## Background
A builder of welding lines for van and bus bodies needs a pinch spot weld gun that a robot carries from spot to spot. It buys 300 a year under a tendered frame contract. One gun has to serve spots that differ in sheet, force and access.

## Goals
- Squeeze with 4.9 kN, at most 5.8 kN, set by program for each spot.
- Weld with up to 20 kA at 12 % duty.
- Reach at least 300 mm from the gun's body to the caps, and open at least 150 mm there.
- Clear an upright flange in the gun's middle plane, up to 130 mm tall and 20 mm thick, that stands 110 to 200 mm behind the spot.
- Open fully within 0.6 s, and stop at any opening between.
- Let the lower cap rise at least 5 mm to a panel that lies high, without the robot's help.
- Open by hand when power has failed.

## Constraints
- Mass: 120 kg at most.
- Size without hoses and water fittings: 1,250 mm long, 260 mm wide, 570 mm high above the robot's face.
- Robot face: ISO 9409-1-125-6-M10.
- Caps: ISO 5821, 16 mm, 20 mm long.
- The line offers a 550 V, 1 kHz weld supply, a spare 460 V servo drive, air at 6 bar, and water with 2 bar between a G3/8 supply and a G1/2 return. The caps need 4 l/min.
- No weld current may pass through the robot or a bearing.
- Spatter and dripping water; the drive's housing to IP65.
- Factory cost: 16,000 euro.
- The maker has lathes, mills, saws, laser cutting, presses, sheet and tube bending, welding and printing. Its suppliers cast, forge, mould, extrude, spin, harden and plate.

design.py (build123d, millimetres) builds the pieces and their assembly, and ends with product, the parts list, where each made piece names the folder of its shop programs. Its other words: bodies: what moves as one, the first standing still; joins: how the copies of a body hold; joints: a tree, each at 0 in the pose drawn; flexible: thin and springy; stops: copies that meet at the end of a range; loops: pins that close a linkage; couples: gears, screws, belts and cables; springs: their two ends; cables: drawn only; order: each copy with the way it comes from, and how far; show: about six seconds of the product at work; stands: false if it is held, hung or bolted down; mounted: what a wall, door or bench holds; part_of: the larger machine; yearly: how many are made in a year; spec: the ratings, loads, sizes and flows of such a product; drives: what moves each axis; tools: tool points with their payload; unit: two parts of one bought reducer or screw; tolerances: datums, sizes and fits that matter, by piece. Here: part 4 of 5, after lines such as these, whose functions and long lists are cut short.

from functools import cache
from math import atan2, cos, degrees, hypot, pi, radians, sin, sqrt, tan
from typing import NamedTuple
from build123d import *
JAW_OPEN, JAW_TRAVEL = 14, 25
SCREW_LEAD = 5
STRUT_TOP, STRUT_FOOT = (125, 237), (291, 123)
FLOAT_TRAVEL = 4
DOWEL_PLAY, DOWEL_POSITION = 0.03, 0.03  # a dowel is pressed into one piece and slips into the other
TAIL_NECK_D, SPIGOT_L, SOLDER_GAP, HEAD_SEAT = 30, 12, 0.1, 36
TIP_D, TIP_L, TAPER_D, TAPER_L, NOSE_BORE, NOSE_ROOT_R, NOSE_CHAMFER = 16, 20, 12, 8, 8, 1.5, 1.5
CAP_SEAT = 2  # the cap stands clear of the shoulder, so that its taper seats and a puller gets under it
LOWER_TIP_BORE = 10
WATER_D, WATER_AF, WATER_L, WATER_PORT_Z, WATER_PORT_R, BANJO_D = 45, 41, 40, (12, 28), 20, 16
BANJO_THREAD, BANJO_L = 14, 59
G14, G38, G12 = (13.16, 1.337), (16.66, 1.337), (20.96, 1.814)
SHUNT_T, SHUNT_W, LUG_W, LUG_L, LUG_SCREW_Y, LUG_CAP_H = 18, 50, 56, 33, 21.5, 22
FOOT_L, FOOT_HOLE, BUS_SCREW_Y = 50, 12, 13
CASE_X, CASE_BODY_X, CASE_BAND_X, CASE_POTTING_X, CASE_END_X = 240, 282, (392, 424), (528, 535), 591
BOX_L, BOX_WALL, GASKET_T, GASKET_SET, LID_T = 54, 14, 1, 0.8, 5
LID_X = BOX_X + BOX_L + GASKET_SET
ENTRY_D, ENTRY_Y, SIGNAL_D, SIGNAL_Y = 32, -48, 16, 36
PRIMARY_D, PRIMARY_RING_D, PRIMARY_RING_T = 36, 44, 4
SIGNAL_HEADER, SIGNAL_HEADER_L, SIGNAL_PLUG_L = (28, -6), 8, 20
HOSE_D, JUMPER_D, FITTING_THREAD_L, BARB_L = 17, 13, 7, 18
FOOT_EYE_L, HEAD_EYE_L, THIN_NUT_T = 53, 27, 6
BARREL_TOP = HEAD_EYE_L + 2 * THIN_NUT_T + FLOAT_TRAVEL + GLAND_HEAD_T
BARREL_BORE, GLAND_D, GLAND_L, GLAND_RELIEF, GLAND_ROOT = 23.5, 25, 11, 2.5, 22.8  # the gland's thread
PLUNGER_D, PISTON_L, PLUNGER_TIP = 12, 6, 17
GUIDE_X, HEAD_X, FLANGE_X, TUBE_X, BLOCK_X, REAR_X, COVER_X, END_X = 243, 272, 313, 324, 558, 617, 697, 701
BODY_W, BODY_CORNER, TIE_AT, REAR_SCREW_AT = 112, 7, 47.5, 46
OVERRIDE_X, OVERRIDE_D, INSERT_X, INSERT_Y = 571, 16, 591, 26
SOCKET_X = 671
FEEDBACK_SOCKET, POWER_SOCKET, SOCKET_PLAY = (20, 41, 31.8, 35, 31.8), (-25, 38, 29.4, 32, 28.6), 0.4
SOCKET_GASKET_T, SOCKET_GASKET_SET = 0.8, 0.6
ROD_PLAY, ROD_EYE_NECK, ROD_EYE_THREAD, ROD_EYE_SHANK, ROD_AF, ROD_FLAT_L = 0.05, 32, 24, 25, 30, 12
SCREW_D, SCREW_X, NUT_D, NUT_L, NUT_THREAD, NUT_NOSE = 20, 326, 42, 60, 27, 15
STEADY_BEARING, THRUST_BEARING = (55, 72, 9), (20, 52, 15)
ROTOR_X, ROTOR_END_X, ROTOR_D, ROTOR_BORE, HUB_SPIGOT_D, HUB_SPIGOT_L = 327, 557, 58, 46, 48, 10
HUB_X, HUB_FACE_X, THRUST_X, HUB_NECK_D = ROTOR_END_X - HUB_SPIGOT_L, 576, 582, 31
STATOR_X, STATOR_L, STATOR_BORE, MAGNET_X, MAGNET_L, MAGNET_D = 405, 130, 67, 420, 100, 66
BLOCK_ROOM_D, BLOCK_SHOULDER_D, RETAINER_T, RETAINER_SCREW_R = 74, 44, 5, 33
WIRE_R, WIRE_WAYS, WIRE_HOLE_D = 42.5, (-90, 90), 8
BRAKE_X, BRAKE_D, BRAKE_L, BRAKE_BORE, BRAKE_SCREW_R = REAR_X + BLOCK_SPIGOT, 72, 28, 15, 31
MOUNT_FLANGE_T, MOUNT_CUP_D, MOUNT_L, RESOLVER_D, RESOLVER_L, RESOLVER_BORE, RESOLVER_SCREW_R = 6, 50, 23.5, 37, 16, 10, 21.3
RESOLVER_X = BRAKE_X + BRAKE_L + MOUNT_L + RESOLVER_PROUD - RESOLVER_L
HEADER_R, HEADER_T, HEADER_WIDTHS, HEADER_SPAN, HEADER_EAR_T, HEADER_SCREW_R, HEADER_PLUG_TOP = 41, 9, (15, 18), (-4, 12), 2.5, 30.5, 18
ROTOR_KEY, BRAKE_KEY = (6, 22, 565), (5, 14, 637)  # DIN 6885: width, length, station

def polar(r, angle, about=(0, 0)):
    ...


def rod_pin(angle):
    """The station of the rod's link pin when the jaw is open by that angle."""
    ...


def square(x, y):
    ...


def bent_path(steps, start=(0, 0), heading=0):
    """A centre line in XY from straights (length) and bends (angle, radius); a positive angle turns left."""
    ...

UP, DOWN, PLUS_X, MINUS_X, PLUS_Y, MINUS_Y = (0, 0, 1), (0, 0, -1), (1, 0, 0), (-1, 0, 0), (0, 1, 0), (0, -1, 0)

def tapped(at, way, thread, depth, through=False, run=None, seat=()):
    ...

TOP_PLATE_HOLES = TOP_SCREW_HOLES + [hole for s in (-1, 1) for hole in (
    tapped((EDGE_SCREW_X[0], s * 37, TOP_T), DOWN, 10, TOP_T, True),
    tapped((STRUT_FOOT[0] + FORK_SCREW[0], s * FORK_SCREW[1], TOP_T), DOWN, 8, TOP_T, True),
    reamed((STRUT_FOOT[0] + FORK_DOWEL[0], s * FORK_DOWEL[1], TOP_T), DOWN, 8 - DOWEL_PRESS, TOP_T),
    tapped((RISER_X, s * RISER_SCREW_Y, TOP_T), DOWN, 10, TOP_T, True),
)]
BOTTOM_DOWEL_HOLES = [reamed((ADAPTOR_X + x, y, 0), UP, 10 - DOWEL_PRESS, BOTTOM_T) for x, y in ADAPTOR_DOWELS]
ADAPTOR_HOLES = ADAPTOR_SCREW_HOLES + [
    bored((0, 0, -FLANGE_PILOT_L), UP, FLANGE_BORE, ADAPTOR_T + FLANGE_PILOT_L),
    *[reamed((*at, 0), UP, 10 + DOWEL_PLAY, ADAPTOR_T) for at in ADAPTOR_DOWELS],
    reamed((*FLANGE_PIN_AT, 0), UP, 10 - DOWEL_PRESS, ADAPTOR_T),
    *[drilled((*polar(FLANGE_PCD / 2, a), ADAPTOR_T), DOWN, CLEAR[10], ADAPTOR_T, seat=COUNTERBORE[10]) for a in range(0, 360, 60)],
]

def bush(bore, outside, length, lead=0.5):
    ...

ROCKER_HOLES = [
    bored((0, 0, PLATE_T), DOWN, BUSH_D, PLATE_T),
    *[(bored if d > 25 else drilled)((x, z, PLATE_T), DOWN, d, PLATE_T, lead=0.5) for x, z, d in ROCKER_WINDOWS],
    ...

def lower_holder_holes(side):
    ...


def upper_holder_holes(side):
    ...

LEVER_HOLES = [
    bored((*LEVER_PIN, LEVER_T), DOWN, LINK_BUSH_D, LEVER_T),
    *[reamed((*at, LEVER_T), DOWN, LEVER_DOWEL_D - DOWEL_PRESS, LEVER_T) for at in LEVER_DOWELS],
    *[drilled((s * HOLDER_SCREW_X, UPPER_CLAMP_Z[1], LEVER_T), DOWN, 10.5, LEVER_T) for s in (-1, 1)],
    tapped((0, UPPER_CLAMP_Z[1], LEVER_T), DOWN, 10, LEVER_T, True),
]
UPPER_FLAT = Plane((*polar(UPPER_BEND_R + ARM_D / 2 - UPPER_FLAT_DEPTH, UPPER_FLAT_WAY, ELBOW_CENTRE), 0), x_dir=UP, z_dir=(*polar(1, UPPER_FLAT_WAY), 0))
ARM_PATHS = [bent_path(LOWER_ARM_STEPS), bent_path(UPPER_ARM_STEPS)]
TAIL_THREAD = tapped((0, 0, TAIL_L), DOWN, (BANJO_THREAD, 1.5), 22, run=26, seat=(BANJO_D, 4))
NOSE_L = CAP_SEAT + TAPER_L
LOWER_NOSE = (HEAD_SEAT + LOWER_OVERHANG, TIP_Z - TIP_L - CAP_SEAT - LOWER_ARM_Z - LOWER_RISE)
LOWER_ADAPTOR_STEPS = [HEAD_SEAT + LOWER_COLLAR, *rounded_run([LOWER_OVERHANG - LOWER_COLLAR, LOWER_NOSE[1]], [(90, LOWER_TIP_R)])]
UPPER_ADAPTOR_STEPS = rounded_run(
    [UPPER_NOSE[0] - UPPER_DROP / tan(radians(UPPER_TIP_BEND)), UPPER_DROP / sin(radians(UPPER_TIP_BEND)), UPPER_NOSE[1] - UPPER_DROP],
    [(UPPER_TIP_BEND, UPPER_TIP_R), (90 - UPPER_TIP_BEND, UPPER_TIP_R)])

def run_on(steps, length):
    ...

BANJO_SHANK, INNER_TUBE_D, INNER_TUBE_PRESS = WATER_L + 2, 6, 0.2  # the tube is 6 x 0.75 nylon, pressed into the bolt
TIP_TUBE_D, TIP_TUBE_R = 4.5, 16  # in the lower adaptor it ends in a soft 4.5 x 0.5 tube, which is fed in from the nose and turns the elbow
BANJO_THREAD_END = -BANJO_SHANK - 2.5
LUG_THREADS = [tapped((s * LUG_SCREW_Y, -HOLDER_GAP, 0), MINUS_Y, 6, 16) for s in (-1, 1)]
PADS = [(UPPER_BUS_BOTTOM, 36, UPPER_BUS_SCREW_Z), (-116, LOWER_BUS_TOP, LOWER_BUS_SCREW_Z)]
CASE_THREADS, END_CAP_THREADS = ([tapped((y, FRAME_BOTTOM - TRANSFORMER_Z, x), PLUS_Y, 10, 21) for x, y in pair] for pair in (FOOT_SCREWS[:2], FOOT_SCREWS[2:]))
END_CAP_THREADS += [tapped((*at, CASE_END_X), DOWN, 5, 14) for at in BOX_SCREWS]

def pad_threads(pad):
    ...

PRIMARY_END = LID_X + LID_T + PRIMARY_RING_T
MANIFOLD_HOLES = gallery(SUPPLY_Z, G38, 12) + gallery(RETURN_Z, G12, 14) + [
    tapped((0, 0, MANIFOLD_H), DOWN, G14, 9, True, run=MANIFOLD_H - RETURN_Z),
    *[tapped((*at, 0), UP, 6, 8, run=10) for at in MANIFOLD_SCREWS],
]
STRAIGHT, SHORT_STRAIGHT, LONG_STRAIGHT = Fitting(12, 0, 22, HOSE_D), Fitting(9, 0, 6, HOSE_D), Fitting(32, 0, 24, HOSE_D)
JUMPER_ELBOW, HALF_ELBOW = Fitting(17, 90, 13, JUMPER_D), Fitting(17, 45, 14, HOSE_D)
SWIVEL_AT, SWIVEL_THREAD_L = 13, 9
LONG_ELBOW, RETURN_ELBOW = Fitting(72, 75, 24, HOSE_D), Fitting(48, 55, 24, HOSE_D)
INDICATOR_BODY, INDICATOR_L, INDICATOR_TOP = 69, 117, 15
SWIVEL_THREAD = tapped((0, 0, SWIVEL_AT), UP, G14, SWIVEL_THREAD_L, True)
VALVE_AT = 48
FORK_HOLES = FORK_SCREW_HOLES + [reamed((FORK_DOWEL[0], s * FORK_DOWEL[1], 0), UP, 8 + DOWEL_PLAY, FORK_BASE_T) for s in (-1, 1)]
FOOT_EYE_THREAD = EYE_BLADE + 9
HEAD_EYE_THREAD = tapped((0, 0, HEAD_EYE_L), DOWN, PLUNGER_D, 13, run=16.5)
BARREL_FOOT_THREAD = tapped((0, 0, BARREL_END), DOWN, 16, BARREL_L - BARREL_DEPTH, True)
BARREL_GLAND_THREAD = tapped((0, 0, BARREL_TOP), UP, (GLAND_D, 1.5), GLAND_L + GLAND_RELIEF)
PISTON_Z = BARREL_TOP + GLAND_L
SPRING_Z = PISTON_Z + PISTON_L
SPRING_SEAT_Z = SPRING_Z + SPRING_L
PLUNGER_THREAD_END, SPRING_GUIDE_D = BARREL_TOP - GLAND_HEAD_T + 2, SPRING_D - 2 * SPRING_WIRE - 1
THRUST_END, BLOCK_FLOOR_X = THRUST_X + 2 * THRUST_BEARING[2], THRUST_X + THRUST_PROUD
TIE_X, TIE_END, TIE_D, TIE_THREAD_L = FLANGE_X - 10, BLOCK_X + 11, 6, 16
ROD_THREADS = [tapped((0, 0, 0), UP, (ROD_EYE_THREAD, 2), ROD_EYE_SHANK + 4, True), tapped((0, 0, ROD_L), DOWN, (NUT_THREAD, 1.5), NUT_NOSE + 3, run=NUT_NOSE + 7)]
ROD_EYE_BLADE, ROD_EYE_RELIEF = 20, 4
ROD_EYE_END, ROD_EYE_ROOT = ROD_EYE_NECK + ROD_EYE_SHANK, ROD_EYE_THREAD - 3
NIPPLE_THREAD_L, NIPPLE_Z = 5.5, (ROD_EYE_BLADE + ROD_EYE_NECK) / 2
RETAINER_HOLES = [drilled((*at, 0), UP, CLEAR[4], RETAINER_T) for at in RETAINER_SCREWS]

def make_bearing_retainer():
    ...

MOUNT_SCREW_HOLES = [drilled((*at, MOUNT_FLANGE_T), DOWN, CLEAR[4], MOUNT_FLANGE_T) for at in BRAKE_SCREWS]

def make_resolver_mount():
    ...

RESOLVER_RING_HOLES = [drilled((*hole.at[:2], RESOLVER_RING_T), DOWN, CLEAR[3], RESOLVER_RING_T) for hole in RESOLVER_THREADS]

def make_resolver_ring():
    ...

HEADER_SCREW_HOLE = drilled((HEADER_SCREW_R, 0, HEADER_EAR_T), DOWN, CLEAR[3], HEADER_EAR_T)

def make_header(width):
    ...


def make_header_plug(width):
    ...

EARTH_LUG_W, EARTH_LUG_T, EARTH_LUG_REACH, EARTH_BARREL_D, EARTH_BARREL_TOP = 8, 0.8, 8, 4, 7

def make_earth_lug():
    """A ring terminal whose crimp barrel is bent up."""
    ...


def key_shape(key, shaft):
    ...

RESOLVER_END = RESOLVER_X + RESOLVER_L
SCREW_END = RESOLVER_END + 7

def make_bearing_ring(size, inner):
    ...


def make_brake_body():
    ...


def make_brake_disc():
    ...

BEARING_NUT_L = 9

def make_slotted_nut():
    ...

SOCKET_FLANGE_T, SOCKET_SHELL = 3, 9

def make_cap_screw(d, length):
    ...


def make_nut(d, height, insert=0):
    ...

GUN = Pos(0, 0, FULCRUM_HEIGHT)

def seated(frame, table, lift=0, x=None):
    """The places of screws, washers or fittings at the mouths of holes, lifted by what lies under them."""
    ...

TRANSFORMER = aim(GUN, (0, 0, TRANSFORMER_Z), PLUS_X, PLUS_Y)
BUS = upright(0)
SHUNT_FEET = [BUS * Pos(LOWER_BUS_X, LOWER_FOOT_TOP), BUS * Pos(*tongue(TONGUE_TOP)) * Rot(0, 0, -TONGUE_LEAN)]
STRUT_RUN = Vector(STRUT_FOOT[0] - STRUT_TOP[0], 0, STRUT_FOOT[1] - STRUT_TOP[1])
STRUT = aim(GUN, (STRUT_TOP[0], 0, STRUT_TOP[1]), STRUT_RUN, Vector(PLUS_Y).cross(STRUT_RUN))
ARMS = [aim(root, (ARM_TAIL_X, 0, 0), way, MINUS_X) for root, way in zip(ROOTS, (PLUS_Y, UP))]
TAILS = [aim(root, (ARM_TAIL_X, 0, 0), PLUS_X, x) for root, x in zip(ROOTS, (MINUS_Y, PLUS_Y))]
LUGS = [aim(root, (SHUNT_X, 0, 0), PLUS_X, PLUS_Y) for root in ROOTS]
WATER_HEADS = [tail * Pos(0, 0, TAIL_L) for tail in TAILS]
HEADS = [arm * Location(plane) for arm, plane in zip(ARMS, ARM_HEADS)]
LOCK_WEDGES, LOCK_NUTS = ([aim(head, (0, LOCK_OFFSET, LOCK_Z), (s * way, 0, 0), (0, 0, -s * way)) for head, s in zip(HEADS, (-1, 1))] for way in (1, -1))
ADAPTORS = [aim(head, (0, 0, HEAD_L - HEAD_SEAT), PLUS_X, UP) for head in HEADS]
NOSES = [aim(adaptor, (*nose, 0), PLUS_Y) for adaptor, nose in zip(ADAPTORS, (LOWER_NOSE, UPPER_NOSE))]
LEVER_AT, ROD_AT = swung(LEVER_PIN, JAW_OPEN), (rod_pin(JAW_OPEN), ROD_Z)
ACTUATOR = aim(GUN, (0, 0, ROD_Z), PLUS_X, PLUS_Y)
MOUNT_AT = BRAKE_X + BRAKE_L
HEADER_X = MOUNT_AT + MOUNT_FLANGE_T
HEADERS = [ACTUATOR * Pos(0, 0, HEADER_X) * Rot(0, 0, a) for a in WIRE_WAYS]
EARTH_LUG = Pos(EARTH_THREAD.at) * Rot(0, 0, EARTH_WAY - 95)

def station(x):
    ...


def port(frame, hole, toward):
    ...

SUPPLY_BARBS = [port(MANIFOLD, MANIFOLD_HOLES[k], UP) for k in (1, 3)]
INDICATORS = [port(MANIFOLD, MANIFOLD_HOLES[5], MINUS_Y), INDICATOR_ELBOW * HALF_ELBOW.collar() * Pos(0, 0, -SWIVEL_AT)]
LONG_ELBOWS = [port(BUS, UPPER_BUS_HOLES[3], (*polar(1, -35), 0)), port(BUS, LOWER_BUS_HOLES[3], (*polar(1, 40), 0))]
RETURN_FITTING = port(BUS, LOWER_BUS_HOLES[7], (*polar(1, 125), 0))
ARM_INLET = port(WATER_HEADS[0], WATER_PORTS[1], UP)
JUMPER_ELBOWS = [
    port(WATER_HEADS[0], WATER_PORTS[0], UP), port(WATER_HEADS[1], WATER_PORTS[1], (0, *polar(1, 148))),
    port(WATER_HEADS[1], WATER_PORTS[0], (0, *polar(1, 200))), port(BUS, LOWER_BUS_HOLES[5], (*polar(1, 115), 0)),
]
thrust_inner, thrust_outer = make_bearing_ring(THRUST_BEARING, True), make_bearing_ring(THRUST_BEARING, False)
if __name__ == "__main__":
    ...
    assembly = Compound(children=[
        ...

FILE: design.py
        station(ROTOR_X) * make_bearing_ring(STEADY_BEARING, True),  # Steady bearing inner ring-1
        station(ROTOR_X) * make_bearing_ring(STEADY_BEARING, False),  # Steady bearing outer ring-1
        *[station(THRUST_X + k * THRUST_BEARING[2]) * thrust_inner for k in (0, 1)],  # Thrust bearing inner ring
        *[station(THRUST_X + k * THRUST_BEARING[2]) * thrust_outer for k in (0, 1)],  # Thrust bearing outer ring
        station(THRUST_X - RETAINER_T) * make_bearing_retainer(),  # Bearing retainer-1
        *[p * make_cap_screw(4, 12) for p in seated(station(THRUST_X - RETAINER_T), RETAINER_HOLES)],  # Retainer screw
        station(THRUST_END) * make_slotted_nut(),  # Bearing nut-1
        station(BRAKE_X) * make_brake_body(),  # Brake body-1
        station(BRAKE_X) * make_brake_disc(),  # Brake disc-1
        ACTUATOR * key_shape(BRAKE_KEY, BRAKE_BORE),  # Brake key-1
        station(MOUNT_AT) * make_resolver_mount(),  # Resolver mount-1
        *[p * make_cap_screw(4, 45) for p in seated(station(MOUNT_AT), MOUNT_SCREW_HOLES)],  # Brake screw
        station(RESOLVER_X) * bush(20.6, RESOLVER_D - 0.04, RESOLVER_L, 0.2),  # Resolver stator-1
        station(RESOLVER_X) * bush(RESOLVER_BORE, 20, RESOLVER_L, 0.2),  # Resolver rotor-1
        station(RESOLVER_END) * make_nut(10, 5),  # Resolver nut-1
        station(RESOLVER_END) * make_resolver_ring(),  # Resolver ring-1
        *[p * make_cap_screw(3, 8) for p in seated(station(RESOLVER_END), RESOLVER_RING_HOLES)],  # Resolver screw
        HEADERS[0] * make_header(HEADER_WIDTHS[0]),  # Motor header-1
        HEADERS[0] * make_header_plug(HEADER_WIDTHS[0]),  # Motor plug-1
        HEADERS[1] * make_header(HEADER_WIDTHS[1]),  # Feedback header-1
        HEADERS[1] * make_header_plug(HEADER_WIDTHS[1]),  # Feedback plug-1
        *[port(p, HEADER_SCREW_HOLE, PLUS_X) * make_cap_screw(3, 8) for p in HEADERS],  # Header screw
        ACTUATOR * EARTH_LUG * make_earth_lug(),  # Earth lug-1
        ACTUATOR * EARTH_LUG * Pos(0, 0, EARTH_LUG_T) * make_cap_screw(4, 8),  # Housing earth screw-1
    ])


# ================================================================ product
def made(material, finish, *names, **more):
    return {name: {"folder": name.lower().replace(" ", "_"), "material": material, "finish": finish, **more} for name in names}


def standard(size, *names, finish="blackened steel"):
    return {name: {"bought": size, "finish": finish} for name in names}


def unit(name, material, finish, grams, *threads):
    return {"bought": name, "material": material, "finish": finish, "grams": grams, **({"threads": list(threads)} if threads else {})}


def male(thread, start, end):
    return {"male": True, "d": thread[0], "pitch": thread[1], "from": [0, 0, start], "to": [0, 0, end]}


def female(*table):
    spans = [(h, Vector(h.at) + Vector(h.way) * (h.seat[1] if h.seat else 0), Vector(h.at) + Vector(h.way) * h.depth) for h in table if h.kind == "tap"]
    return [{"male": False, "d": h.d, "pitch": h.pitch, "from": list(a), "to": list(b)} for h, a, b in spans]


def fitting(name, grams, material="brass C360", finish="brass", *threads):
    """A part with a G1/4 stem, set in thread sealant."""
    return unit(name, material, finish, grams, male(G14, 0, -FITTING_THREAD_L), *threads)


def dowelled(table):
    """The close position of a piece's dowel holes."""
    return {"features": [{"at": list(Vector(h.at) + Vector(h.way) * h.depth / 2), "d": h.d, "position": DOWEL_POSITION} for h in table if h.kind == "ream"]}


def each(name, *numbers):
    """Copies of a piece: the first so many, or those with these numbers."""
    return [f"{name}-{k}" for k in (range(1, numbers[0] + 1) if len(numbers) == 1 else numbers)]


def ones(*names, k=1):
    return [f"{name}-{k}" for name in names]


def spot(place, *at):
    return [round(v, 2) for v in (place * Pos(*at)).position]


def heading(place, way=UP):
    return [round(v, 5) for v in (place * Pos(*way)).position - place.position]


def put(copies, way=None, travel=40, **more):
    return {"put": [copies] if isinstance(copies, str) else copies, **({"from": list(way), "travel": travel} if way else {}), **more}


def group(name, *steps):
    return {"group": name, "steps": list(steps)}


def screwed(washers, screws, way, travel=50):
    return [put(washers, way, 15), put(screws, way, travel)]


def cable(d, finish, *points):
    """A run through points (body, place) or (body, place, direction); a missing direction follows the neighbours."""
    spots = [Vector(p[1]) for p in points]
    ways = [p[2] if len(p) > 2 else ((spots[k + 1] - spots[k]).normalized() + (spots[k] - spots[k - 1]).normalized()).normalized() for k, p in enumerate(points)]
    return {"d": d, "finish": finish, "through": [[p[0], list(p[1]), [round(v, 4) for v in way]] for p, way in zip(points, ways)]}


def via(body, *stations, frame=GUN):
    return [(body, spot(frame, *at)) for at in stations]


def leaving(body, collar):
    return [(body, spot(collar, 0, 0, z), heading(collar)) for z in (0, BARB_L)]


def entering(body, collar):
    return [(body, spot(collar, 0, 0, z), heading(collar, DOWN)) for z in (BARB_L, 0)]


def along(body, place, edges):
    return [(body, spot(place, *(edge @ 1)), heading(place, edge % 1)) for edge in edges]


def inner_tube(k, body, adaptor_steps):
    """The tube that carries water from the banjo bolt into the adaptor, or through it to just under the cap."""
    start = (body, spot(WATER_HEADS[k], 0, 0, WATER_L - 18), heading(WATER_HEADS[k], DOWN))
    return cable(INNER_TUBE_D, "white plastic", start, *along(body, ARMS[k], ARM_PATHS[k].edges()[:-1]), *along(body, ADAPTORS[k], bent_path(adaptor_steps).edges()))


def tip_tube():
    """It lies against the outer walls of the lower adaptor's two water ways."""
    x, y = LOWER_NOSE[0] + (NOSE_BORE - TIP_TUBE_D) / 2 - 0.3, (TIP_TUBE_D - LOWER_TIP_BORE) / 2 + 0.3
    points = [((HEAD_SEAT, 0), PLUS_X), ((x - TIP_TUBE_R, y), PLUS_X), ((x, y + TIP_TUBE_R), PLUS_Y), ((LOWER_NOSE[0], LOWER_NOSE[1] + NOSE_L), PLUS_Y)]
    return cable(TIP_TUBE_D, "white plastic", *[("rocker", spot(ADAPTORS[0], *at, 0), heading(ADAPTORS[0], way)) for at, way in points])


def jumper(body, *stations):
    """Points (x, y, z, climb) of a hose that runs between the frame plates; climb is its angle from the x axis."""
    return [(body, spot(GUN, x, y, z), (cos(radians(climb)), 0, sin(radians(climb)))) for x, y, z, climb in stations]


def lead(d, finish, *points):
    return cable(d, finish, *[("rocker", spot(ACTUATOR, *p[0]), *[heading(ACTUATOR, way) for way in p[1:]]) for p in points])


def stator_lead(d, finish, way, offset):
    """One core from the stator, through its hole in the bearing block, to its header."""
    return lead(d, finish, *[((way[0] + offset[0], way[1] + offset[1], x), UP) for x in (STATOR_END, HEADER_BACK)])


def brake_lead(finish, x):
    return lead(1.6, finish, ((x, -sqrt((BRAKE_D / 2) ** 2 - x**2), BRAKE_X + 12), MINUS_Y), ((x, -HEADER_R, BRAKE_X + 17.5), UP), ((x, -HEADER_R, HEADER_BACK), UP))


def earth_lead():
    """From the motor header's earth pole to the housing's earth screw."""
    return lead(2.5, "green plastic", ((5.5, -HEADER_R - 3, HEADER_BACK), DOWN), (spot(EARTH_LUG, EARTH_LUG_REACH, 0, EARTH_BARREL_TOP), DOWN))


def resolver_lead():
    """Out of the stator's rear, over the ring, and round a service loop beside the brake to its header."""
    out, into, inner = 155, 98, 14
    bend, turn = (HEADER_R - inner) / 2, (out + into) / 2
    return lead(3, "green plastic", ((*polar(inner, out), RESOLVER_END), UP), ((*polar(inner + bend, out), RESOLVER_END + bend), (*polar(1, out), 0)),
                ((*polar(HEADER_R, out), RESOLVER_END), DOWN), ((*polar(HEADER_R, out), HEADER_BACK), DOWN),
                ((*polar(HEADER_R, turn), HEADER_BACK - 20), (*polar(1, turn - 90), 0)), ((*polar(HEADER_R, into), HEADER_BACK), UP))


def pigtail(d, finish, socket, a, b):
    """One core from a plug to the back of its socket, in an arch that lets the plug lift; a and b are its place in the bundle."""
    y, top, arch = socket[0], HEADER_X + HEADER_PLUG_TOP, 11
    side = HEADER_R if y > 0 else -HEADER_R
    return lead(d, finish, ((a, side + b, top), UP), ((arch, 0.92 * side + b, top + arch - a), (0.94, -0.34 * side / HEADER_R, 0)),
                ((SOCKET_BACK, y + b, SOCKET_X + 4 - a), PLUS_X))


def signal_lead():
    """A full turn of slack lets the lid lift off before the plug is undone."""
    plug, socket, bend = CASE_END_X + SIGNAL_PLUG_L, LID_X + LID_T - 12, 16
    x, y = SIGNAL_HEADER
    points = [((x, y, plug), UP), ((x - bend, y, plug + bend), MINUS_X), ((-33, 22, plug + 8), (0, 0.97, -0.24)), ((-31, 54, plug - 5), (0.58, 0.71, -0.39)),
              ((-2, 55, plug - 5), (0.6, -0.7, 0.39)), ((0, SIGNAL_Y, socket), UP)]
    return cable(5, "grey plastic", *[("frame", spot(TRANSFORMER, *at), heading(TRANSFORMER, way)) for at, way in points])


def arm_pieces(k):
    names = ones("Arm sleeve", "Arm tail", "Arm head", "Adaptor O-ring", "Lock wedge", "Lock nut", "Lock screw", "Cap", "Water head", "Banjo bolt", "Shunt clamp", k=k)
    return names + [copy for name in ("Key pin", "Water head O-ring", "Shunt clamp screw") for copy in each(name, 2 * k - 1, 2 * k)]


def arm_joins(k, side):
    return [
        [f"Arm head-{k}", f"{side} arm-1", "weld"],  # TIG fillets along the saddle's feet and rear, before the arm is aged
        *[[pin, f"{side} arm-1", "glue"] for pin in each("Key pin", 2 * k - 1, 2 * k)],
        [f"Arm tail-{k}", f"{side} arm-1", "solder"],  # tin-silver solder leaves the copper hard
        [f"Cap-{k}", f"{side} adaptor-1", "press"],  # a self-holding taper, which the first squeeze seats whatever its scatter
        [f"{side} adaptor-1", f"Lock wedge-{k}", "clamp"], [f"{side} arm-1", f"Arm sleeve-{k}", "clamp"],
        [f"Arm sleeve-{k}", f"Near {side.lower()} holder-1", "clamp"], [f"Arm tail-{k}", f"Shunt clamp-{k}", "clamp"],
    ]


def arm_steps(k, side):
    rear, ahead, up = heading(TAILS[k - 1]), heading(HEADS[k - 1]), heading(LUGS[k - 1], PLUS_Y)
    return [
        group(f"{side} electrode", put(f"{side} adaptor-1"), put(f"Cap-{k}", heading(NOSES[k - 1]), 20)),
        group(f"{side} water head", put(f"Water head-{k}"), put(f"Water head O-ring-{2 * k - 1}", heading(TAILS[k - 1], DOWN), 10), put(f"Water head O-ring-{2 * k}", rear, 10)),
        group(f"{side} arm assembly",
              put(f"{side} arm-1"), *([put("Arm plug-1", heading(ARMS[1], UPPER_FLAT.z_dir), 15)] if k == 2 else []),
              put(f"Arm head-{k}", heading(HEADS[k - 1], PLUS_Y), 25), put(f"Arm tail-{k}", rear, 25), put(f"Arm sleeve-{k}", rear, 140),
              put(each("Key pin", 2 * k - 1, 2 * k), PLUS_Y, 15), put(f"Adaptor O-ring-{k}", ahead, 40),
              put(f"@{side} electrode", ahead, 45), put(f"Lock nut-{k}", heading(LOCK_NUTS[k - 1]), 30), put(f"Lock wedge-{k}", heading(LOCK_WEDGES[k - 1]), 30),
              put(f"Lock screw-{k}", heading(LOCK_WEDGES[k - 1]), 50),
              put(f"@{side} water head", rear, 20), put(f"Banjo bolt-{k}", rear, 60),
              put(ones(*[f"{side} shunt {part}" for part in ("lug", "leaves", "foot")]), heading(LUGS[k - 1], MINUS_Y), 60), put(f"Shunt clamp-{k}", up, 30),
              put(each("Shunt clamp screw", 2 * k - 1, 2 * k), up, 45)),
    ]


ALUMINIUM, DULL_ALUMINIUM, DARK_COPPER, BLACK_ANODISED = "aluminium", "#8b877b aluminium", "#65534a copper", "#1b1b1d anodised aluminium"
TRANSFORMER_UNIT = "MFDC welding transformer 100 kVA at half duty, 550 V 1 kHz to 10 V DC, water cooled, with rectifier, thermal switches, pickup coil and keyed primary socket 690 V 150 A"
MOTOR_CONNECTOR, FEEDBACK_CONNECTOR = "keyed latching header and plug, 6 poles, 600 V 16 A", "keyed latching header and plug, 8 poles, 250 V 5 A"
MOTOR_UNIT, SCREW_UNIT = "frameless servo motor 100 x 130, 460 V 7 A, 8 N m, 14 N m peak, 3500 rpm, with thermal switch", "planetary roller screw 20 x 5"
LAMINATIONS = "electrical steel M270-35A"
BRAKE_UNIT, RESOLVER_UNIT = "spring-applied holding brake 24 V 18 W, 9 N m", "frameless resolver size 15, 7 V"
STEADY_UNIT, THRUST_UNIT = "ball bearing 6811-2Z 55x72x9", "angular contact ball bearing 7304 B 20x52x15"
INDICATOR_UNIT, SWIVEL_INDICATOR_UNIT, VALVE_UNIT = "ball flow indicator G1/4", "ball flow indicator with hose barb and G1/4 swivel nut", "drain valve G1/4"
TRANSFORMER_PARTS = ones("Transformer case", "Upper pad", "Lower pad", "Diode pack", "Transformer core", "Transformer winding", "Transformer potting", "Transformer end cap", "Weld power socket")
ROD_SHUT, ROD_OPEN = (round(rod_pin(angle) - ROD_AT[0], 2) for angle in (0, JAW_TRAVEL))
MOST_FORCE = 5800
MOTOR_TORQUES, MOTOR_RPM, SCREW_EFFICIENCY = (8, 14), 3500, 0.8  # N m, rated and peak
RATED_THRUST, PEAK_THRUST = (int(2 * pi * torque * 1000 * SCREW_EFFICIENCY / SCREW_LEAD) for torque in MOTOR_TORQUES)
STRUT_ARM = Vector(STRUT_TOP[0], 0, STRUT_TOP[1]).cross(STRUT_RUN.normalized()).length
FLOAT_ANGLE = round(degrees(FLOAT_TRAVEL / STRUT_ARM), 2)
POWER_WAY, SENSE_WAY = (polar(WIRE_R, a) for a in WIRE_WAYS)
SOCKET_BACK, STATOR_END, HEADER_BACK = BODY_W / 2 + SOCKET_GASKET_SET - SOCKET_SHELL, STATOR_X + STATOR_L, HEADER_X + HEADER_SPAN[0]
MOTOR_CORES = list(zip(("black plastic", "brown plastic", "grey plastic", "green plastic"), square(1.4, 1.4)))
BRAKE_CORES = [("red plastic", 1), ("blue plastic", -1)]
UPPER_TIP, LOWER_TIP = (spot(NOSES[k], 0, 0, CAP_SEAT + TIP_L) for k in (1, 0))

product = {
    "name": "Servo pinch spot weld gun",
    "yearly": 300,
    "part_of": "spot welding robot",
    "stands": False,
    "mounted": ["Robot adaptor-1"],
    "pieces": {
        **made("aluminium 6061-T6", DULL_ALUMINIUM, "Near side plate", "Far side plate", "Top plate", "Bottom plate", "Robot adaptor", "Riser", "Terminal box", "Terminal lid", "Rod guide"),
        **made("aluminium 7075-T6", "#6e6858 aluminium", "Rocker plate"),
        **made("aluminium 7075-T6", ALUMINIUM, "Near lower holder", "Far lower holder", "Near upper holder", "Far upper holder"),
        **made("aluminium 6061-T6", BLACK_ANODISED, "Front head", "Bearing block", "Rear cover"),
        **made("aluminium 6063-T6", "#2e2528 anodised aluminium", "Motor tube"),
        **made("aluminium 6063-T6", BLACK_ANODISED, "Rear housing"),
        **made("aluminium 6061-T6", ALUMINIUM, "Resolver mount"),
        **made("aluminium 5052-H32", "#d8d0a8 aluminium", "Data plate"),
        **made("mild steel S235", "#45443c paint", "Nose guard", "Manifold bracket"),
        **made("steel C45", "blackened steel", "Fulcrum cap"),
        **made("alloy steel 42CrMo4", "blackened steel", "Lever"),  # plate that is bought quenched and tempered to 30 HRC
        **made("steel C45", "blackened steel", "Strut bracket", "Strut spacer", "Foot sleeve", "Bearing retainer", "Spring seat"),
        **made("mild steel S235", "zinc steel", "Resolver ring"),
        **made("steel C45", "zinc steel", "Link"),
        **made("steel C45", "steel", "Rotor tube", "Rotor hub"),
        **made("alloy steel 42CrMo4", "#c8b878 zinc steel", "Tie rod", threads=[male((TIE_D, 1), TIE_X, TIE_X + TIE_THREAD_L), male((TIE_D, 1), TIE_END - TIE_THREAD_L, TIE_END)]),
        **made("steel C45", "chrome", "Thrust rod", threads=female(*ROD_THREADS)),
        **made("alloy steel 42CrMo4", "blackened steel", "Rod eye", threads=[male((ROD_EYE_THREAD, 2), ROD_EYE_NECK + ROD_EYE_RELIEF, ROD_EYE_END)]),
        **made("steel C45", "blackened steel", "Foot eye", threads=[male((16, 2), FOOT_EYE_THREAD, FOOT_EYE_L)]),
        **made("steel C45", "blackened steel", "Head eye", threads=female(HEAD_EYE_THREAD)),
        **made("steel C45", "#55504a steel", "Strut barrel", threads=female(BARREL_FOOT_THREAD, BARREL_GLAND_THREAD)),
        **made("steel C45", "steel", "Strut plunger", threads=[male((PLUNGER_D, 1.75), PLUNGER_TIP, PLUNGER_THREAD_END)]),
        **made("phosphor bronze", "#6a6052 bronze", "Strut gland", threads=[male((GLAND_D, 1.5), BARREL_TOP + GLAND_RELIEF, PISTON_Z)]),
        **made("spring steel", "steel", "Strut spring"),
        **made("case-hardening steel 16MnCr5", "steel", "Fulcrum pin", "Link pin"),
        **made("phenolic laminate", "#7a4a22 plastic", "Pivot sleeve", "Pivot disc", "Arm sleeve", "Key pin"),
        **made("copper", DARK_COPPER, "Lower arm", "Upper arm", "Arm head", "Lower adaptor", "Upper adaptor"),
        **made("copper", "copper", "Arm tail", threads=female(TAIL_THREAD)),
        **made("copper", "copper", "Upper bus bar", "Lower bus bar"),
        **made("copper", "#a8a49a silver", "Shunt clamp"),
        **made("brass C360", "#8a7440 brass", "Manifold", threads=female(*MANIFOLD_HOLES)),
        **made("brass C360", "#8a7440 brass", "Lock wedge", "Lock nut", "Arm plug"),
        **made("brass C360", "nickel", "Water head"),
        **made("stainless steel 303", "stainless steel", "Banjo bolt", threads=[male((BANJO_THREAD, 1.5), -BANJO_L, BANJO_THREAD_END)]),
        **made("rubber NBR", "black rubber", "Box gasket", "Bumper"),

        # The robot shakes the gun: every screw without a lock nut is set in medium thread lock.
        **standard("ISO4762 M10x30", "Adaptor screw"), **standard("ISO4762 M10x35", "Lever screw"), **standard("ISO4026 M16x12", "Preload screw"),
        **standard("ISO4762 M10x40", "Transformer screw"), **standard("ISO4762 M10x40", "Actuator screw", finish="#66625a steel"),
        **standard("ISO4762 M10x45", "Bus bar screw", "Riser screw"), **standard("ISO4762 M10x55", "Upper clamp screw"), **standard("ISO4762 M10x170", "Through bolt"),
        **standard("ISO4762 M8x25", "Bracket screw"), **standard("ISO4762 M8x30", "Top plate screw"), **standard("ISO4762 M8x35", "Bottom plate screw", "Holder screw", "Guide screw"),
        **standard("ISO4762 M8x50", "Inner clamp screw", "Strut foot bolt"), **standard("ISO4762 M8x60", "Outer clamp screw"), **standard("ISO4762 M8x140", "Strut head bolt"),
        **standard("ISO4762 M6x12", "Manifold screw"), **standard("ISO4762 M6x16", "Earth screw"), **standard("ISO4762 M6x35", "Lock screw", "Shunt clamp screw"),
        **standard("ISO4762 M5x60", "Box screw"), **standard("ISO4762 M5x100", "Cover screw"), **standard("ISO4762 M4x45", "Brake screw"),
        **standard("ISO4762 M4x8", "Housing earth screw", finish="zinc steel"),
        **standard("ISO4762 M3x8", "Resolver screw", "Header screw"), **standard("ISO4762 M3x8", "Socket screw", finish="zinc steel"), **standard("ISO4762 M4x12", "Retainer screw"),
        **standard("ISO7380 M6x16", "Guard screw"), **standard("ISO7380 M3x6", "Data plate screw"), **standard("ISO10642 M5x16", "Lid screw"),
        **standard("ISO4017 M16x40", "Fulcrum bolt", finish="#66625a steel"), **standard("ISO4017 M8x30", "Shunt bolt", finish="zinc steel"),
        **standard("ISO7089 M10", "Transformer washer", "Through bolt washer", "Riser washer", "Actuator washer", finish="zinc steel"),
        **standard("ISO7089 M8", "Top plate washer", "Bottom plate washer", "Shunt washer", "Bracket washer", "Strut washer", "Outer clamp washer", "Holder washer", finish="zinc steel"),
        **standard("ISO7089 M6", "Earth washer", "Tie washer", finish="zinc steel"), **standard("ISO7089 M6", "Guard washer"),
        **standard("ISO4032 M6", "Tie nut", finish="zinc steel"), **standard("ISO7040 M8", "Strut nut", finish="zinc steel"), **standard("ISO4035 M10x1", "Resolver nut"),
        **standard("ISO4035 M12", "Head jam nut", "Stop nut"), **standard("ISO4035 M16", "Foot jam nut", finish="zinc steel"), **standard("DIN6799 12", "Link clip"),
        **standard("ISO2338 10x40", "Adaptor dowel", finish="steel"), **standard("ISO2338 10x24", "Flange dowel", finish="steel"), **standard("ISO2338 8x20", "Bracket dowel", finish="steel"),
        # These dowels carry the weld force's moment, 16 kN a shear face at most.
        "Lever dowel": unit("hardened dowel pin ISO 8734 12x50", "bearing steel 100Cr6", "steel", 44), "Holder dowel": unit("hardened dowel pin ISO 8734 10x32", "bearing steel 100Cr6", "steel", 19),
        **{name: unit(f"self-lubricating graphite-plugged bronze bush ISO 4379 {size}", "phosphor bronze", "bronze", grams) for name, size, grams in (
            ("Fulcrum bush", "30x36x40", 100), ("Link bush", "16x20x15", 14), ("Rod bush", "32x38x40", 105), ("Inner rod bush", "32x38x30", 80))},
        "Grease nipple": unit("grease nipple DIN 71412 A M6", "steel C45", "zinc steel", 3, male((6, 1), 0, -NIPPLE_THREAD_L)),
        **standard("ORING 10x2", "Pad O-ring", finish="black rubber"), **standard("ORING 16x2", "Water head O-ring", finish="black rubber"),
        **standard("ORING 32x2", "Adaptor O-ring", finish="black rubber"), **standard("ORING 96x2", "Housing O-ring", finish="black rubber"),

        "Transformer case": unit(TRANSFORMER_UNIT, "aluminium 6061-T6", "#a39c80 aluminium", 4500, *female(*CASE_THREADS)),
        "Upper pad": unit(TRANSFORMER_UNIT, "copper", "copper", 620, *female(*pad_threads(PADS[0]))),
        "Lower pad": unit(TRANSFORMER_UNIT, "copper", "copper", 640, *female(*pad_threads(PADS[1]))),
        "Diode pack": unit(TRANSFORMER_UNIT, "copper", "copper", 5000),
        "Transformer core": unit(TRANSFORMER_UNIT, LAMINATIONS, "steel", 8100),
        "Transformer winding": unit(TRANSFORMER_UNIT, "copper", "copper", 6900),
        "Transformer potting": unit(TRANSFORMER_UNIT, "resin", "#1a2a8a plastic", 220),
        "Transformer end cap": unit(TRANSFORMER_UNIT, "aluminium 6061-T6", ALUMINIUM, 2400, *female(*END_CAP_THREADS),
                                    {**male((8, 1), 0, 0), "from": [*SIGNAL_HEADER, CASE_END_X], "to": [*SIGNAL_HEADER, CASE_END_X + SIGNAL_HEADER_L]}),
        "Entry plug": unit("blanking plug M32x1.5", "PA6", "#262626 plastic", 14, male((ENTRY_D, 1.5), 0, -11)),
        "Weld power socket": unit(TRANSFORMER_UNIT, "PBT-GF30 V0", "#b0201a plastic", 150, male((PRIMARY_D, 1.5), LID_X, PRIMARY_END)),
        "Socket ring": unit("sealing ring nut M36x1.5", "PBT-GF30 V0", "#b0201a plastic", 3, *female(tapped((0, 0, 0), UP, (PRIMARY_D, 1.5), PRIMARY_RING_T))),
        "Signal plug": unit("keyed M8 cable plug, 5 pins, 24 V", "PA6", "black plastic", 5, *female(tapped((0, 0, 0), UP, (8, 1), SIGNAL_HEADER_L))),
        "Signal socket": unit("M12 panel socket, 5 pins, 24 V", "brass C360", "nickel", 30, male((SIGNAL_D, 1.5), 0, -12)),
        **{f"{side} shunt {part}": {**unit(f"laminated copper shunt 900 mm2, 0.25 mm leaves, pressed ends, {side.lower()}", "copper", finish, grams, *threads), **more}
           for side in ("Lower", "Upper") for part, finish, grams, threads, more in (
               ("lug", "#a8a49a silver", 230, female(*LUG_THREADS), {}), ("leaves", "#8a4a22 copper", 1850, [], {"flexible": True}), ("foot", "#a8a49a silver", 380, [], {}))},
        "Cap": unit("electrode cap ISO 5821 F1-16-20, CuCrZr", "copper", "#8a6450 copper", 23),
        "Manifold plug": fitting("blanking plug G1/4", 14, "steel C45", "blackened steel"),
        "Hose barb": fitting("push-on hose barb G1/4 x 3/8", 45), "Drain barb": fitting("short hose barb G1/4 x 3/8", 30), "Long barb": fitting("long push-on hose barb G1/4 x 3/8", 70),
        "Indicator elbow": fitting("45 degree male elbow G1/4 x G1/4, 60 degree cone", 45, "brass C360", "brass",
                                   {**male(G14, 0, 0), "from": spot(HALF_ELBOW.collar(), 0, 0, 0), "to": spot(HALF_ELBOW.collar(), 0, 0, SWIVEL_THREAD_L)}),
        "Long elbow": fitting("long swivel hose elbow G1/4 x 3/8", 90),
        "Return elbow": fitting("long 55 degree swivel hose elbow G1/4 x 3/8", 75), "Jumper elbow": fitting("90 degree swivel hose elbow G1/4 x 1/4", 45),
        "Coupling nipple": fitting("quick coupling nipple G1/4, self-sealing", 35),
        "Flow indicator": fitting(INDICATOR_UNIT, 280, "brass C360", "#8a7440 brass"), "Indicator dome": unit(INDICATOR_UNIT, "PC", "#a8742c plastic", 8),
        "Swivel flow indicator": unit(SWIVEL_INDICATOR_UNIT, "brass C360", "#8a7440 brass", 260, *female(SWIVEL_THREAD)), "Swivel indicator dome": unit(SWIVEL_INDICATOR_UNIT, "PC", "#a8742c plastic", 8),
        "Drain valve": fitting(VALVE_UNIT, 90, "PA6-GF30", "black plastic", *female(tapped((0, 0, VALVE_AT + 16), DOWN, G14, 10))), "Valve collar": unit(VALVE_UNIT, "PA6", "#b0201a plastic", 4),
        "Override plug": unit("domed blanking plug M16x1.5", "PA6", "black plastic", 5, male((OVERRIDE_D, 1.5), 0, -9)),
        "Thread insert": unit("flanged thread insert M8 in M12", "stainless steel 304", "stainless steel", 5, male((12, 1.75), 0, -9)),
        "Rod wiper": unit("rod wiper seal 32x40x7", "TPU", "black rubber", 4),
        "Feedback socket": unit("MS3102 22-14 socket, 19 pins, 5 A", "aluminium 6061-T6", BLACK_ANODISED, 50), "Motor socket": unit("MS3102 20-17 socket, 6 pins, 500 V 23 A", "aluminium 6061-T6", BLACK_ANODISED, 45),
        **{f"{name} socket gasket": unit(f"flange gasket for MIL-DTL-5015 shell {shell}", "rubber CR", "black rubber", 1) for name, shell in (("Feedback", 22), ("Motor", 20))},
        "Motor header": unit(MOTOR_CONNECTOR, "PA6 V0", "white plastic", 3), "Motor plug": unit(MOTOR_CONNECTOR, "PA6 V0", "white plastic", 2),
        "Earth lug": unit("crimp ring terminal DIN 46234 4-2.5, tinned", "copper", "nickel", 1),
        "Feedback header": unit(FEEDBACK_CONNECTOR, "PA6 V0", "black plastic", 3), "Feedback plug": unit(FEEDBACK_CONNECTOR, "PA6 V0", "black plastic", 2),
        "Motor stator": unit(MOTOR_UNIT, LAMINATIONS, "copper", 3300), "Motor rotor": unit(MOTOR_UNIT, "mild steel S235", "nickel", 580),
        "Roller screw": unit(SCREW_UNIT, "bearing steel 100Cr6", "steel", 780, male((SCREW_D, 1), THRUST_END - 1, BRAKE_X + 2), male((RESOLVER_BORE, 1), RESOLVER_END - 2, SCREW_END)),
        "Roller nut": unit(SCREW_UNIT, "bearing steel 100Cr6", "steel", 480, male((NUT_THREAD, 1.5), 0, -NUT_NOSE)),
        "Rotor key": unit("parallel key DIN 6885 A 6x6x22", "steel C45", "steel", 6), "Brake key": unit("parallel key DIN 6885 A 5x5x14", "steel C45", "steel", 3),
        "Steady bearing inner ring": unit(STEADY_UNIT, "bearing steel 100Cr6", "steel", 38), "Steady bearing outer ring": unit(STEADY_UNIT, "bearing steel 100Cr6", "steel", 45),
        "Thrust bearing inner ring": unit(THRUST_UNIT, "bearing steel 100Cr6", "steel", 60), "Thrust bearing outer ring": unit(THRUST_UNIT, "bearing steel 100Cr6", "steel", 85),
        "Bearing nut": unit("bearing lock nut KMK 4 M20x1, with locking insert", "steel C45", "steel", 30, *female(tapped((0, 0, 0), UP, (SCREW_D, 1), BEARING_NUT_L))),
        "Brake body": unit(BRAKE_UNIT, "mild steel S235", "zinc steel", 620), "Brake disc": unit(BRAKE_UNIT, "steel C45", "steel", 80),
        "Resolver stator": unit(RESOLVER_UNIT, LAMINATIONS, "steel", 60), "Resolver rotor": unit(RESOLVER_UNIT, LAMINATIONS, "copper", 25),
    },
    "tolerances": {
        "Bottom plate": dowelled(BOTTOM_DOWEL_HOLES), "Robot adaptor": dowelled(ADAPTOR_HOLES), "Top plate": dowelled(TOP_PLATE_HOLES), "Strut bracket": dowelled(FORK_HOLES),
        "Rocker plate": dowelled(ROCKER_HOLES), "Lever": dowelled(LEVER_HOLES),
        **{f"{name} {jaw} holder": dowelled(holes(side)) for name, side in (("Near", 1), ("Far", -1)) for jaw, holes in (("lower", lower_holder_holes), ("upper", upper_holder_holes))},
    },

    "bodies": {
        "frame": ["Bottom plate-1"],
        "rocker": [
            *each("Rocker plate", 2), *each("Pivot sleeve", 2), *each("Pivot disc", 4), *each("Inner clamp screw", 2), *each("Outer clamp washer", 2), *each("Outer clamp screw", 2),
            *each("Holder dowel", 4), *each("Holder washer", 4), *each("Holder screw", 4), *arm_pieces(1), *each("Strut spacer", 2), *each("Strut washer", 1, 2),
            *ones("Near lower holder", "Far lower holder", "Lower arm", "Lower adaptor", "Lower shunt lug", "Long barb", "Jumper elbow", "Strut head bolt", "Strut nut"),
            *ones("Rod guide", "Rod wiper", "Rod bush", "Inner rod bush", "Front head", "Motor tube", "Bearing block", "Rear housing", "Rear cover", "Feedback socket", "Motor socket", "Motor stator", "Bumper"),
            *ones("Steady bearing outer ring", "Bearing retainer", "Brake body", "Resolver mount", "Resolver stator"), *each("Thrust bearing outer ring", 2),
            *each("Guide screw", 4), *each("Actuator washer", 8), *each("Actuator screw", 8), *each("Tie rod", 4), *each("Tie washer", 4), *each("Tie nut", 4), *each("Override plug", 2),
            *each("Thread insert", 4), *each("Cover screw", 4), *each("Housing O-ring", 4), *each("Socket screw", 8), *each("Retainer screw", 6), *each("Brake screw", 4),
            *ones("Resolver ring", "Motor header", "Motor plug", "Feedback header", "Feedback plug"), *each("Resolver screw", 3), *each("Header screw", 2),
            *ones("Earth lug", "Housing earth screw", "Feedback socket gasket", "Motor socket gasket")],
        "jaw": [
            *ones("Near upper holder", "Far upper holder", "Lever", "Lever screw", "Link bush", "Upper arm", "Arm plug", "Upper adaptor", "Upper shunt lug"), *arm_pieces(2),
            *each("Fulcrum bush", 2), *each("Lever dowel", 2), *each("Upper clamp screw", 4), *each("Jumper elbow", 2, 3)],
        "links": [*each("Link", 2), *each("Link pin", 2), *each("Link clip", 2)],
        "rod": [*ones("Thrust rod", "Roller nut", "Rod eye", "Grease nipple"), "Link bush-2"],
        "rotor": [
            *ones("Motor rotor", "Rotor tube", "Rotor hub", "Rotor key", "Roller screw", "Steady bearing inner ring", "Bearing nut", "Brake disc", "Brake key", "Resolver rotor", "Resolver nut"),
            *each("Thrust bearing inner ring", 2), "Bumper-2"],
        "barrel": ones("Foot eye", "Foot jam nut", "Strut barrel", "Strut gland", "Strut spring", "Spring seat", "Preload screw"),
        "plunger": ones("Strut plunger", "Head jam nut", "Stop nut", "Head eye"),
    },
    "joins": [
        *arm_joins(1, "Lower"), *arm_joins(2, "Upper"), ["Arm plug-1", "Upper arm-1", "solder"],
        *[[f"Pivot sleeve-{k}", f"Rocker plate-{k}", "press"] for k in (1, 2)],
        ["Fulcrum bush-1", "Near upper holder-1", "press"], ["Fulcrum bush-2", "Far upper holder-1", "press"],
        ["Link bush-1", "Lever-1", "press"], ["Link bush-2", "Rod eye-1", "press"], *[[pin, "Link-1", "press"] for pin in each("Link pin", 2)],
        ["Flange dowel-1", "Robot adaptor-1", "press"], ["Inner rod bush-1", "Front head-1", "press"],
        *[[dowel, "Bottom plate-1", "press"] for dowel in each("Adaptor dowel", 2)], *[[dowel, "Top plate-1", "press"] for dowel in each("Bracket dowel", 2)],
        *[[dowel, "Lever-1", "press"] for dowel in each("Lever dowel", 2)], *[[f"Holder dowel-{k}", f"Rocker plate-{(k + 1) // 2}", "press"] for k in (1, 2, 3, 4)],
        ["Rod bush-1", "Front head-1", "press"], ["Rod wiper-1", "Rod guide-1", "press"], ["Rotor tube-1", "Rotor hub-1", "press"],
        ["Steady bearing inner ring-1", "Rotor tube-1", "press"],
        ["Motor stator-1", "Motor tube-1", "glue"], ["Motor rotor-1", "Rotor tube-1", "glue"],
        ["Rod eye-1", "Thrust rod-1", "glue"], ["Roller nut-1", "Thrust rod-1", "glue"],  # thread lock: both threads pass the screw's torque on to the links
        ["Bumper-1", "Front head-1", "glue"], ["Bumper-2", "Rotor hub-1", "glue"],
    ],
    "joints": [
        {"name": "float", "type": "hinge", "on": "frame", "moves": "rocker", "at": spot(GUN, 0, 0, 0), "axis": PLUS_Y, "range": [0, FLOAT_ANGLE]},
        {"name": "rod", "type": "slide", "on": "rocker", "moves": "rod", "at": spot(ACTUATOR, 0, 0, HEAD_X), "axis": PLUS_X, "range": [ROD_SHUT, ROD_OPEN]},  # 31 more lie in hand for worn caps and flexing arms
        {"name": "rotor", "type": "hinge", "on": "rocker", "moves": "rotor", "at": spot(ACTUATOR, 0, 0, THRUST_X), "axis": PLUS_X},
        {"name": "jaw", "type": "hinge", "on": "rocker", "moves": "jaw", "at": spot(GUN, 0, 0, 0), "axis": PLUS_Y, "range": [-JAW_OPEN, JAW_TRAVEL - JAW_OPEN]},
        {"name": "lever pin", "type": "hinge", "on": "jaw", "moves": "links", "at": spot(BUS, *LEVER_AT), "axis": PLUS_Y},
        {"name": "strut foot", "type": "hinge", "on": "frame", "moves": "barrel", "at": spot(BUS, *STRUT_FOOT), "axis": PLUS_Y},
        {"name": "compensator", "type": "slide", "on": "barrel", "moves": "plunger", "at": spot(STRUT, 0, 0, PISTON_Z), "axis": heading(STRUT), "range": [0, FLOAT_TRAVEL]},
    ],
    "loops": [
        {"between": ["links", "rod"], "at": spot(BUS, *ROD_AT), "axis": PLUS_Y},
        {"between": ["plunger", "rocker"], "at": spot(BUS, *STRUT_TOP), "axis": PLUS_Y},
    ],
    "couples": [{"follows": "rotor", "drive": "rod", "ratio": -360 / SCREW_LEAD, "between": ["Roller screw-1", "Roller nut-1"], "unit": True}],
    "stops": [
        {"joint": "rod", "at": ROD_SHUT, "between": ["Cap-2", "Cap-1"]}, {"joint": "rod", "at": ROD_OPEN, "between": ["Roller nut-1", "Bumper-2"]},
        {"joint": "compensator", "at": 0, "between": ["Strut plunger-1", "Strut gland-1"]}, {"joint": "compensator", "at": FLOAT_TRAVEL, "between": ["Stop nut-1", "Strut gland-1"]},
    ],
    "springs": [{"copy": "Strut spring-1", "from": ["plunger", spot(STRUT, 0, 0, SPRING_Z)], "to": ["barrel", spot(STRUT, 0, 0, SPRING_SEAT_Z)]},
                *[{"copy": f"{side} shunt leaves-1", "from": ["frame", spot(foot, -SHUNT_T / 2, -FOOT_L, 0)], "to": [body, spot(lug, 0, -LUG_L, 0)]}
                  for side, body, foot, lug in zip(("Lower", "Upper"), ("rocker", "jaw"), SHUNT_FEET, LUGS)]],
    # The levers, 281 to 392, ask 6.8 kN of the rod for a weld at 4.9 kN, and 8.1 kN for the most, 5.8 kN; the drive limits the squeeze to that.
    "drives": [{"joint": "rod", "by": ["Motor stator-1", "Motor rotor-1"], "rated": RATED_THRUST, "peak": PEAK_THRUST, "speed": MOTOR_RPM * SCREW_LEAD // 60, "brake": True}],
    "tools": [{"on": "Cap-2", "at": UPPER_TIP, "payload_kg": 0}],
    # Rails, all from cabinets outside the gun, which hold their breakers and earth leakage trip; the cell's stop circuit cuts servo power
    # and weld enable there, and the brake falls in. The motor socket's earth core goes to the stator and to the bearing block's earth screw;
    # the weld socket's bonds the transformer's case, and its screws the frame.
    #   Servo, 460 V, 7 A rated and 13 A peak, from the robot's seventh-axis drive: motor socket, motor plug and header, three phase cores and earth, stator and earth lug.
    #   Brake, 24 V 0.75 A, from the drive's brake output: motor socket, motor plug and header, red and blue cores, brake coil.
    #   Resolver, 7 V 10 kHz, and the motor's thermal switch, to the drive's feedback input: feedback socket, feedback plug and header, six-core green lead and white pair.
    #   Weld primary, 550 V 1 kHz, from the weld controller, by two 35 mm2 cores and earth, straight into the transformer's own socket. A 20 kA weld draws
    #   364 A; at 12 % duty at most, that heats as 126 A do, within the socket's 150 A and the transformer's 129 A.
    #   Transformer thermal switches and pickup coil, 24 V, to the weld controller: signal socket, grey lead, signal plug.
    #   Secondary, 10 V, 20 kA: upper pad, bus bar, shunt, upper arm, caps, lower arm, shunt, bus bar, lower pad.
    "cables": [
        cable(HOSE_D, "#1f5a3a rubber", *leaving("frame", SUPPLY_BARBS[0] * STRAIGHT.collar()),
              *via("frame", (558, -8, 114), (494, -32, 114), (447, -68, 102), (415, -96, 74), (388, -105, 34), (351, -106, -3), (305, -107, -20), (268, -110, -16)),
              *entering("frame", LONG_ELBOWS[0] * LONG_ELBOW.collar())),
        cable(HOSE_D, "black rubber", *leaving("frame", INDICATORS[0] * Pos(0, 0, INDICATOR_L)),
              *via("frame", (485, -14, 143), (432, -52, 127), (388, -92, 94), (344, -120, 45), (300, -130, -8)), *entering("frame", LONG_ELBOWS[1] * LONG_ELBOW.collar())),
        cable(HOSE_D, "#1f5a3a rubber", *leaving("frame", SUPPLY_BARBS[1] * STRAIGHT.collar()),
              *via("frame", (680, 112, 104), (655, 150, 78), (622, 176, 36), (580, 186, -24), (520, 178, -96), (462, 146, -140), (405, 102, -162), (335, 80, -164), (262, 77, -166), (200, 99, -163), (152, 128, -141)),
              *via("rocker", (119, 134, -100)), *entering("rocker", ARM_INLET * LONG_STRAIGHT.collar())),
        cable(HOSE_D, "black rubber", *leaving("frame", RETURN_FITTING * RETURN_ELBOW.collar()),
              *via("frame", (184, -124, -55), (208, -134, 2), (246, -122, 52), (283, -95, 79), (325, -58, 92), (372, -16, 98), (420, 34, 94), (462, 88, 100), (502, 136, 122), (548, 154, 144)),
              *entering("frame", INDICATORS[1] * Pos(0, 0, INDICATOR_L))),
        # The two jumpers between the frame plates; each has a loop that pays out as the jaw shuts
        cable(JUMPER_D, "#1f5a3a rubber", *leaving("rocker", JUMPER_ELBOWS[0] * JUMPER_ELBOW.collar()),
              *jumper("rocker", (170, -37, -84, 11), (199, -37, -27, 115)), *entering("jaw", JUMPER_ELBOWS[1] * JUMPER_ELBOW.collar())),
        cable(JUMPER_D, "black rubber", *leaving("jaw", JUMPER_ELBOWS[2] * JUMPER_ELBOW.collar()),
              *jumper("frame", (74, 38, 10, -88), (111, 40, -46, -30), (165, 42, -72, -33)), *entering("frame", JUMPER_ELBOWS[3] * JUMPER_ELBOW.collar())),
        inner_tube(0, "rocker", LOWER_ADAPTOR_STEPS[:1]), tip_tube(), inner_tube(1, "jaw", run_on(UPPER_ADAPTOR_STEPS, NOSE_L)),
        *[stator_lead(2.5, finish, POWER_WAY, offset) for finish, offset in MOTOR_CORES], *[pigtail(2.5, finish, POWER_SOCKET, *offset) for finish, offset in MOTOR_CORES],
        *[brake_lead(finish, 5 * s) for finish, s in BRAKE_CORES], *[pigtail(1.6, finish, POWER_SOCKET, -4, s) for finish, s in BRAKE_CORES],
        *[stator_lead(1.6, "white plastic", SENSE_WAY, (s, 0)) for s in (-1, 1)], *[pigtail(1.6, "white plastic", FEEDBACK_SOCKET, 2, s) for s in (-1, 1)],
        resolver_lead(), pigtail(3, "green plastic", FEEDBACK_SOCKET, -2, 0), signal_lead(), earth_lead(),
    ],
    "order": [
        group("rotor sleeve", put("Rotor tube-1"), put("Motor rotor-1", PLUS_X, 145)),
        group("hub", put("Rotor hub-1"), put("Bumper-2", MINUS_X, 15)),
        group("spindle", put(["Roller screw-1", "Roller nut-1"]), put("Rotor key-1", PLUS_Y, 15), put("@hub", PLUS_X, 150), put("Thrust rod-1", MINUS_X, 110), put("@rotor sleeve", MINUS_X, 400)),
        group("stator housing", put("Motor tube-1"), put("Motor stator-1", PLUS_X, 160)),
        group("nose", put("Front head-1"), put("Inner rod bush-1", PLUS_X, 50), put("Rod bush-1", MINUS_X, 30), put("Bumper-1", PLUS_X, 25), put("Housing O-ring-1", PLUS_X, 20)),
        group("guide", put("Rod guide-1"), put("Rod wiper-1", MINUS_X, 15)),
        group("eye", put("Rod eye-1"), put("Link bush-2", MINUS_Y, 30), put("Grease nipple-1", UP, 15)),
        group("cover", put("Rear cover-1"), put("Housing O-ring-4", MINUS_X, 15)),
        group("actuator",
              put("Bearing block-1"), put("Housing O-ring-2", MINUS_X, 15), put("Housing O-ring-3", PLUS_X, 15), put(each("Thread insert", 2), MINUS_Y, 20), put(each("Thread insert", 3, 4), UP, 20),
              *[put(ones("Thrust bearing inner ring", "Thrust bearing outer ring", k=k), MINUS_X, 70) for k in (2, 1)],
              put("Bearing retainer-1", MINUS_X), put(each("Retainer screw", 6), MINUS_X, 45), put("@spindle", MINUS_X, 150), put("Bearing nut-1", PLUS_X, 80),
              put("Earth lug-1", PLUS_X, 80), put("Housing earth screw-1", PLUS_X, 80),
              put("Brake key-1", PLUS_Y, 15), put(["Brake body-1", "Brake disc-1"], PLUS_X, 70), put("Resolver mount-1", PLUS_X), put(each("Brake screw", 4), PLUS_X, 50),
              put(["Resolver stator-1", "Resolver rotor-1"], PLUS_X, 30), put("Resolver nut-1", PLUS_X, 25), put("Resolver ring-1", PLUS_X, 25), put(each("Resolver screw", 3), PLUS_X, 15),
              put(ones("Motor header", "Feedback header"), PLUS_X), put(each("Header screw", 2), PLUS_X),
              put("@stator housing", MINUS_X, 400), put(ones("Steady bearing inner ring", "Steady bearing outer ring"), MINUS_X, 180),
              put(each("Tie rod", 4), MINUS_X, 260), put("@nose", MINUS_X, 180), *screwed(each("Tie washer", 4), each("Tie nut", 4), MINUS_X, 45),
              put("@guide", MINUS_X, 115), put(each("Guide screw", 4), MINUS_X, 45), put("@eye", MINUS_X, 35),
              put("Rear housing-1", PLUS_X, 80), put(ones("Feedback socket gasket", "Motor socket gasket"), PLUS_Y, 10),
              put(["Feedback socket-1", "Motor socket-1"], PLUS_Y, 20), put(each("Socket screw", 8), PLUS_Y, 30), put(ones("Motor plug", "Feedback plug"), PLUS_X),
              put("@cover", PLUS_X, 15), put(each("Cover screw", 4), PLUS_X, 110), put("Override plug-1", MINUS_Y, 20), put("Override plug-2", PLUS_Y, 20)),
        *arm_steps(1, "Lower"), *arm_steps(2, "Upper"),
        group("lower jaw",
              put("Far lower holder-1"), put("@Lower arm assembly", MINUS_Y, 80), put("Near lower holder-1", MINUS_Y), put(each("Inner clamp screw", 2), MINUS_Y, 65),
              *screwed(each("Outer clamp washer", 2), each("Outer clamp screw", 2), MINUS_Y, 70)),
        group("lever", put("Lever-1"), put("Link bush-1", MINUS_Y, 25), put(each("Lever dowel", 2), MINUS_Y)),
        group("near cheek", put("Near upper holder-1"), put("Fulcrum bush-1", MINUS_Y, 50)),
        group("upper jaw",
              put("Far upper holder-1"), put("Fulcrum bush-2", PLUS_Y, 50), put("@Upper arm assembly", MINUS_Y, 80), put("@lever", MINUS_Y), put("Lever screw-1", PLUS_Y, 50),
              put("@near cheek", MINUS_Y), put(each("Upper clamp screw", 4), MINUS_Y, 70)),
        *[group(name, put(f"Rocker plate-{k}"), put(f"Pivot sleeve-{k}", way, 30), put(each("Holder dowel", 2 * k - 1, 2 * k), way)) for name, k, way in (("near rocker", 1, MINUS_Y), ("far rocker", 2, PLUS_Y))],
        group("strut",
              put("Strut barrel-1"), put("Preload screw-1", heading(STRUT)),
              *[put(name, heading(STRUT, DOWN), 110) for name in ones("Spring seat", "Strut spring", "Strut plunger", "Strut gland", "Stop nut", "Head jam nut", "Head eye")],
              group("foot", put("Foot eye-1"), put("Foot jam nut-1", heading(STRUT, DOWN)), put("Foot sleeve-1", MINUS_Y, 20)), put("@foot", heading(STRUT), 35),
              put("Strut spacer-1", MINUS_Y, 15), put("Strut spacer-2", PLUS_Y, 15)),
        group("lid", put("Terminal lid-1"), put("Signal socket-1", PLUS_X, 30)),
        group("pinned link", put("Link-1"), put(each("Link pin", 2), MINUS_Y, 50)),
        group("robot face", put("Robot adaptor-1"), put("Flange dowel-1", DOWN, 25)),
        group("power pack",
              put(TRANSFORMER_PARTS), put(each("Pad O-ring", 2), MINUS_X, 10), put(["Upper bus bar-1", "Lower bus bar-1"], MINUS_X, 20), put(each("Bus bar screw", 4), MINUS_X, 60),
              put("Box gasket-1", PLUS_X, 70), put("Terminal box-1", PLUS_X, 70), put(each("Box screw", 4), PLUS_X, 70),
              *[put(f"Entry plug-{k}", way, 20) for k, way in enumerate((MINUS_Y, PLUS_Y, UP), 1)], put("Signal plug-1", PLUS_X, 60),
              put("Box gasket-2", PLUS_X, 15), put("@lid", PLUS_X, 25), put(each("Lid screw", 4), PLUS_X, 25), put("Socket ring-1", PLUS_X, 10)),
        group("manifold",
              put("Manifold-1"), put("Manifold plug-1", UP, 15), put("Hose barb-1", MINUS_X, 15), put(["Flow indicator-1", "Indicator dome-1"], MINUS_X, 15),
              put(["Hose barb-2", "Indicator elbow-1"], PLUS_Y, 15), put(ones("Swivel flow indicator", "Swivel indicator dome"), heading(INDICATORS[1]), 15),
              put("Coupling nipple-1", MINUS_Y, 15), put(["Drain valve-1", "Valve collar-1"], MINUS_Y, 15), put("Drain barb-1", MINUS_Y, 15),
              put("Manifold bracket-1", DOWN, 15), put(each("Manifold screw", 2), DOWN, 20)),
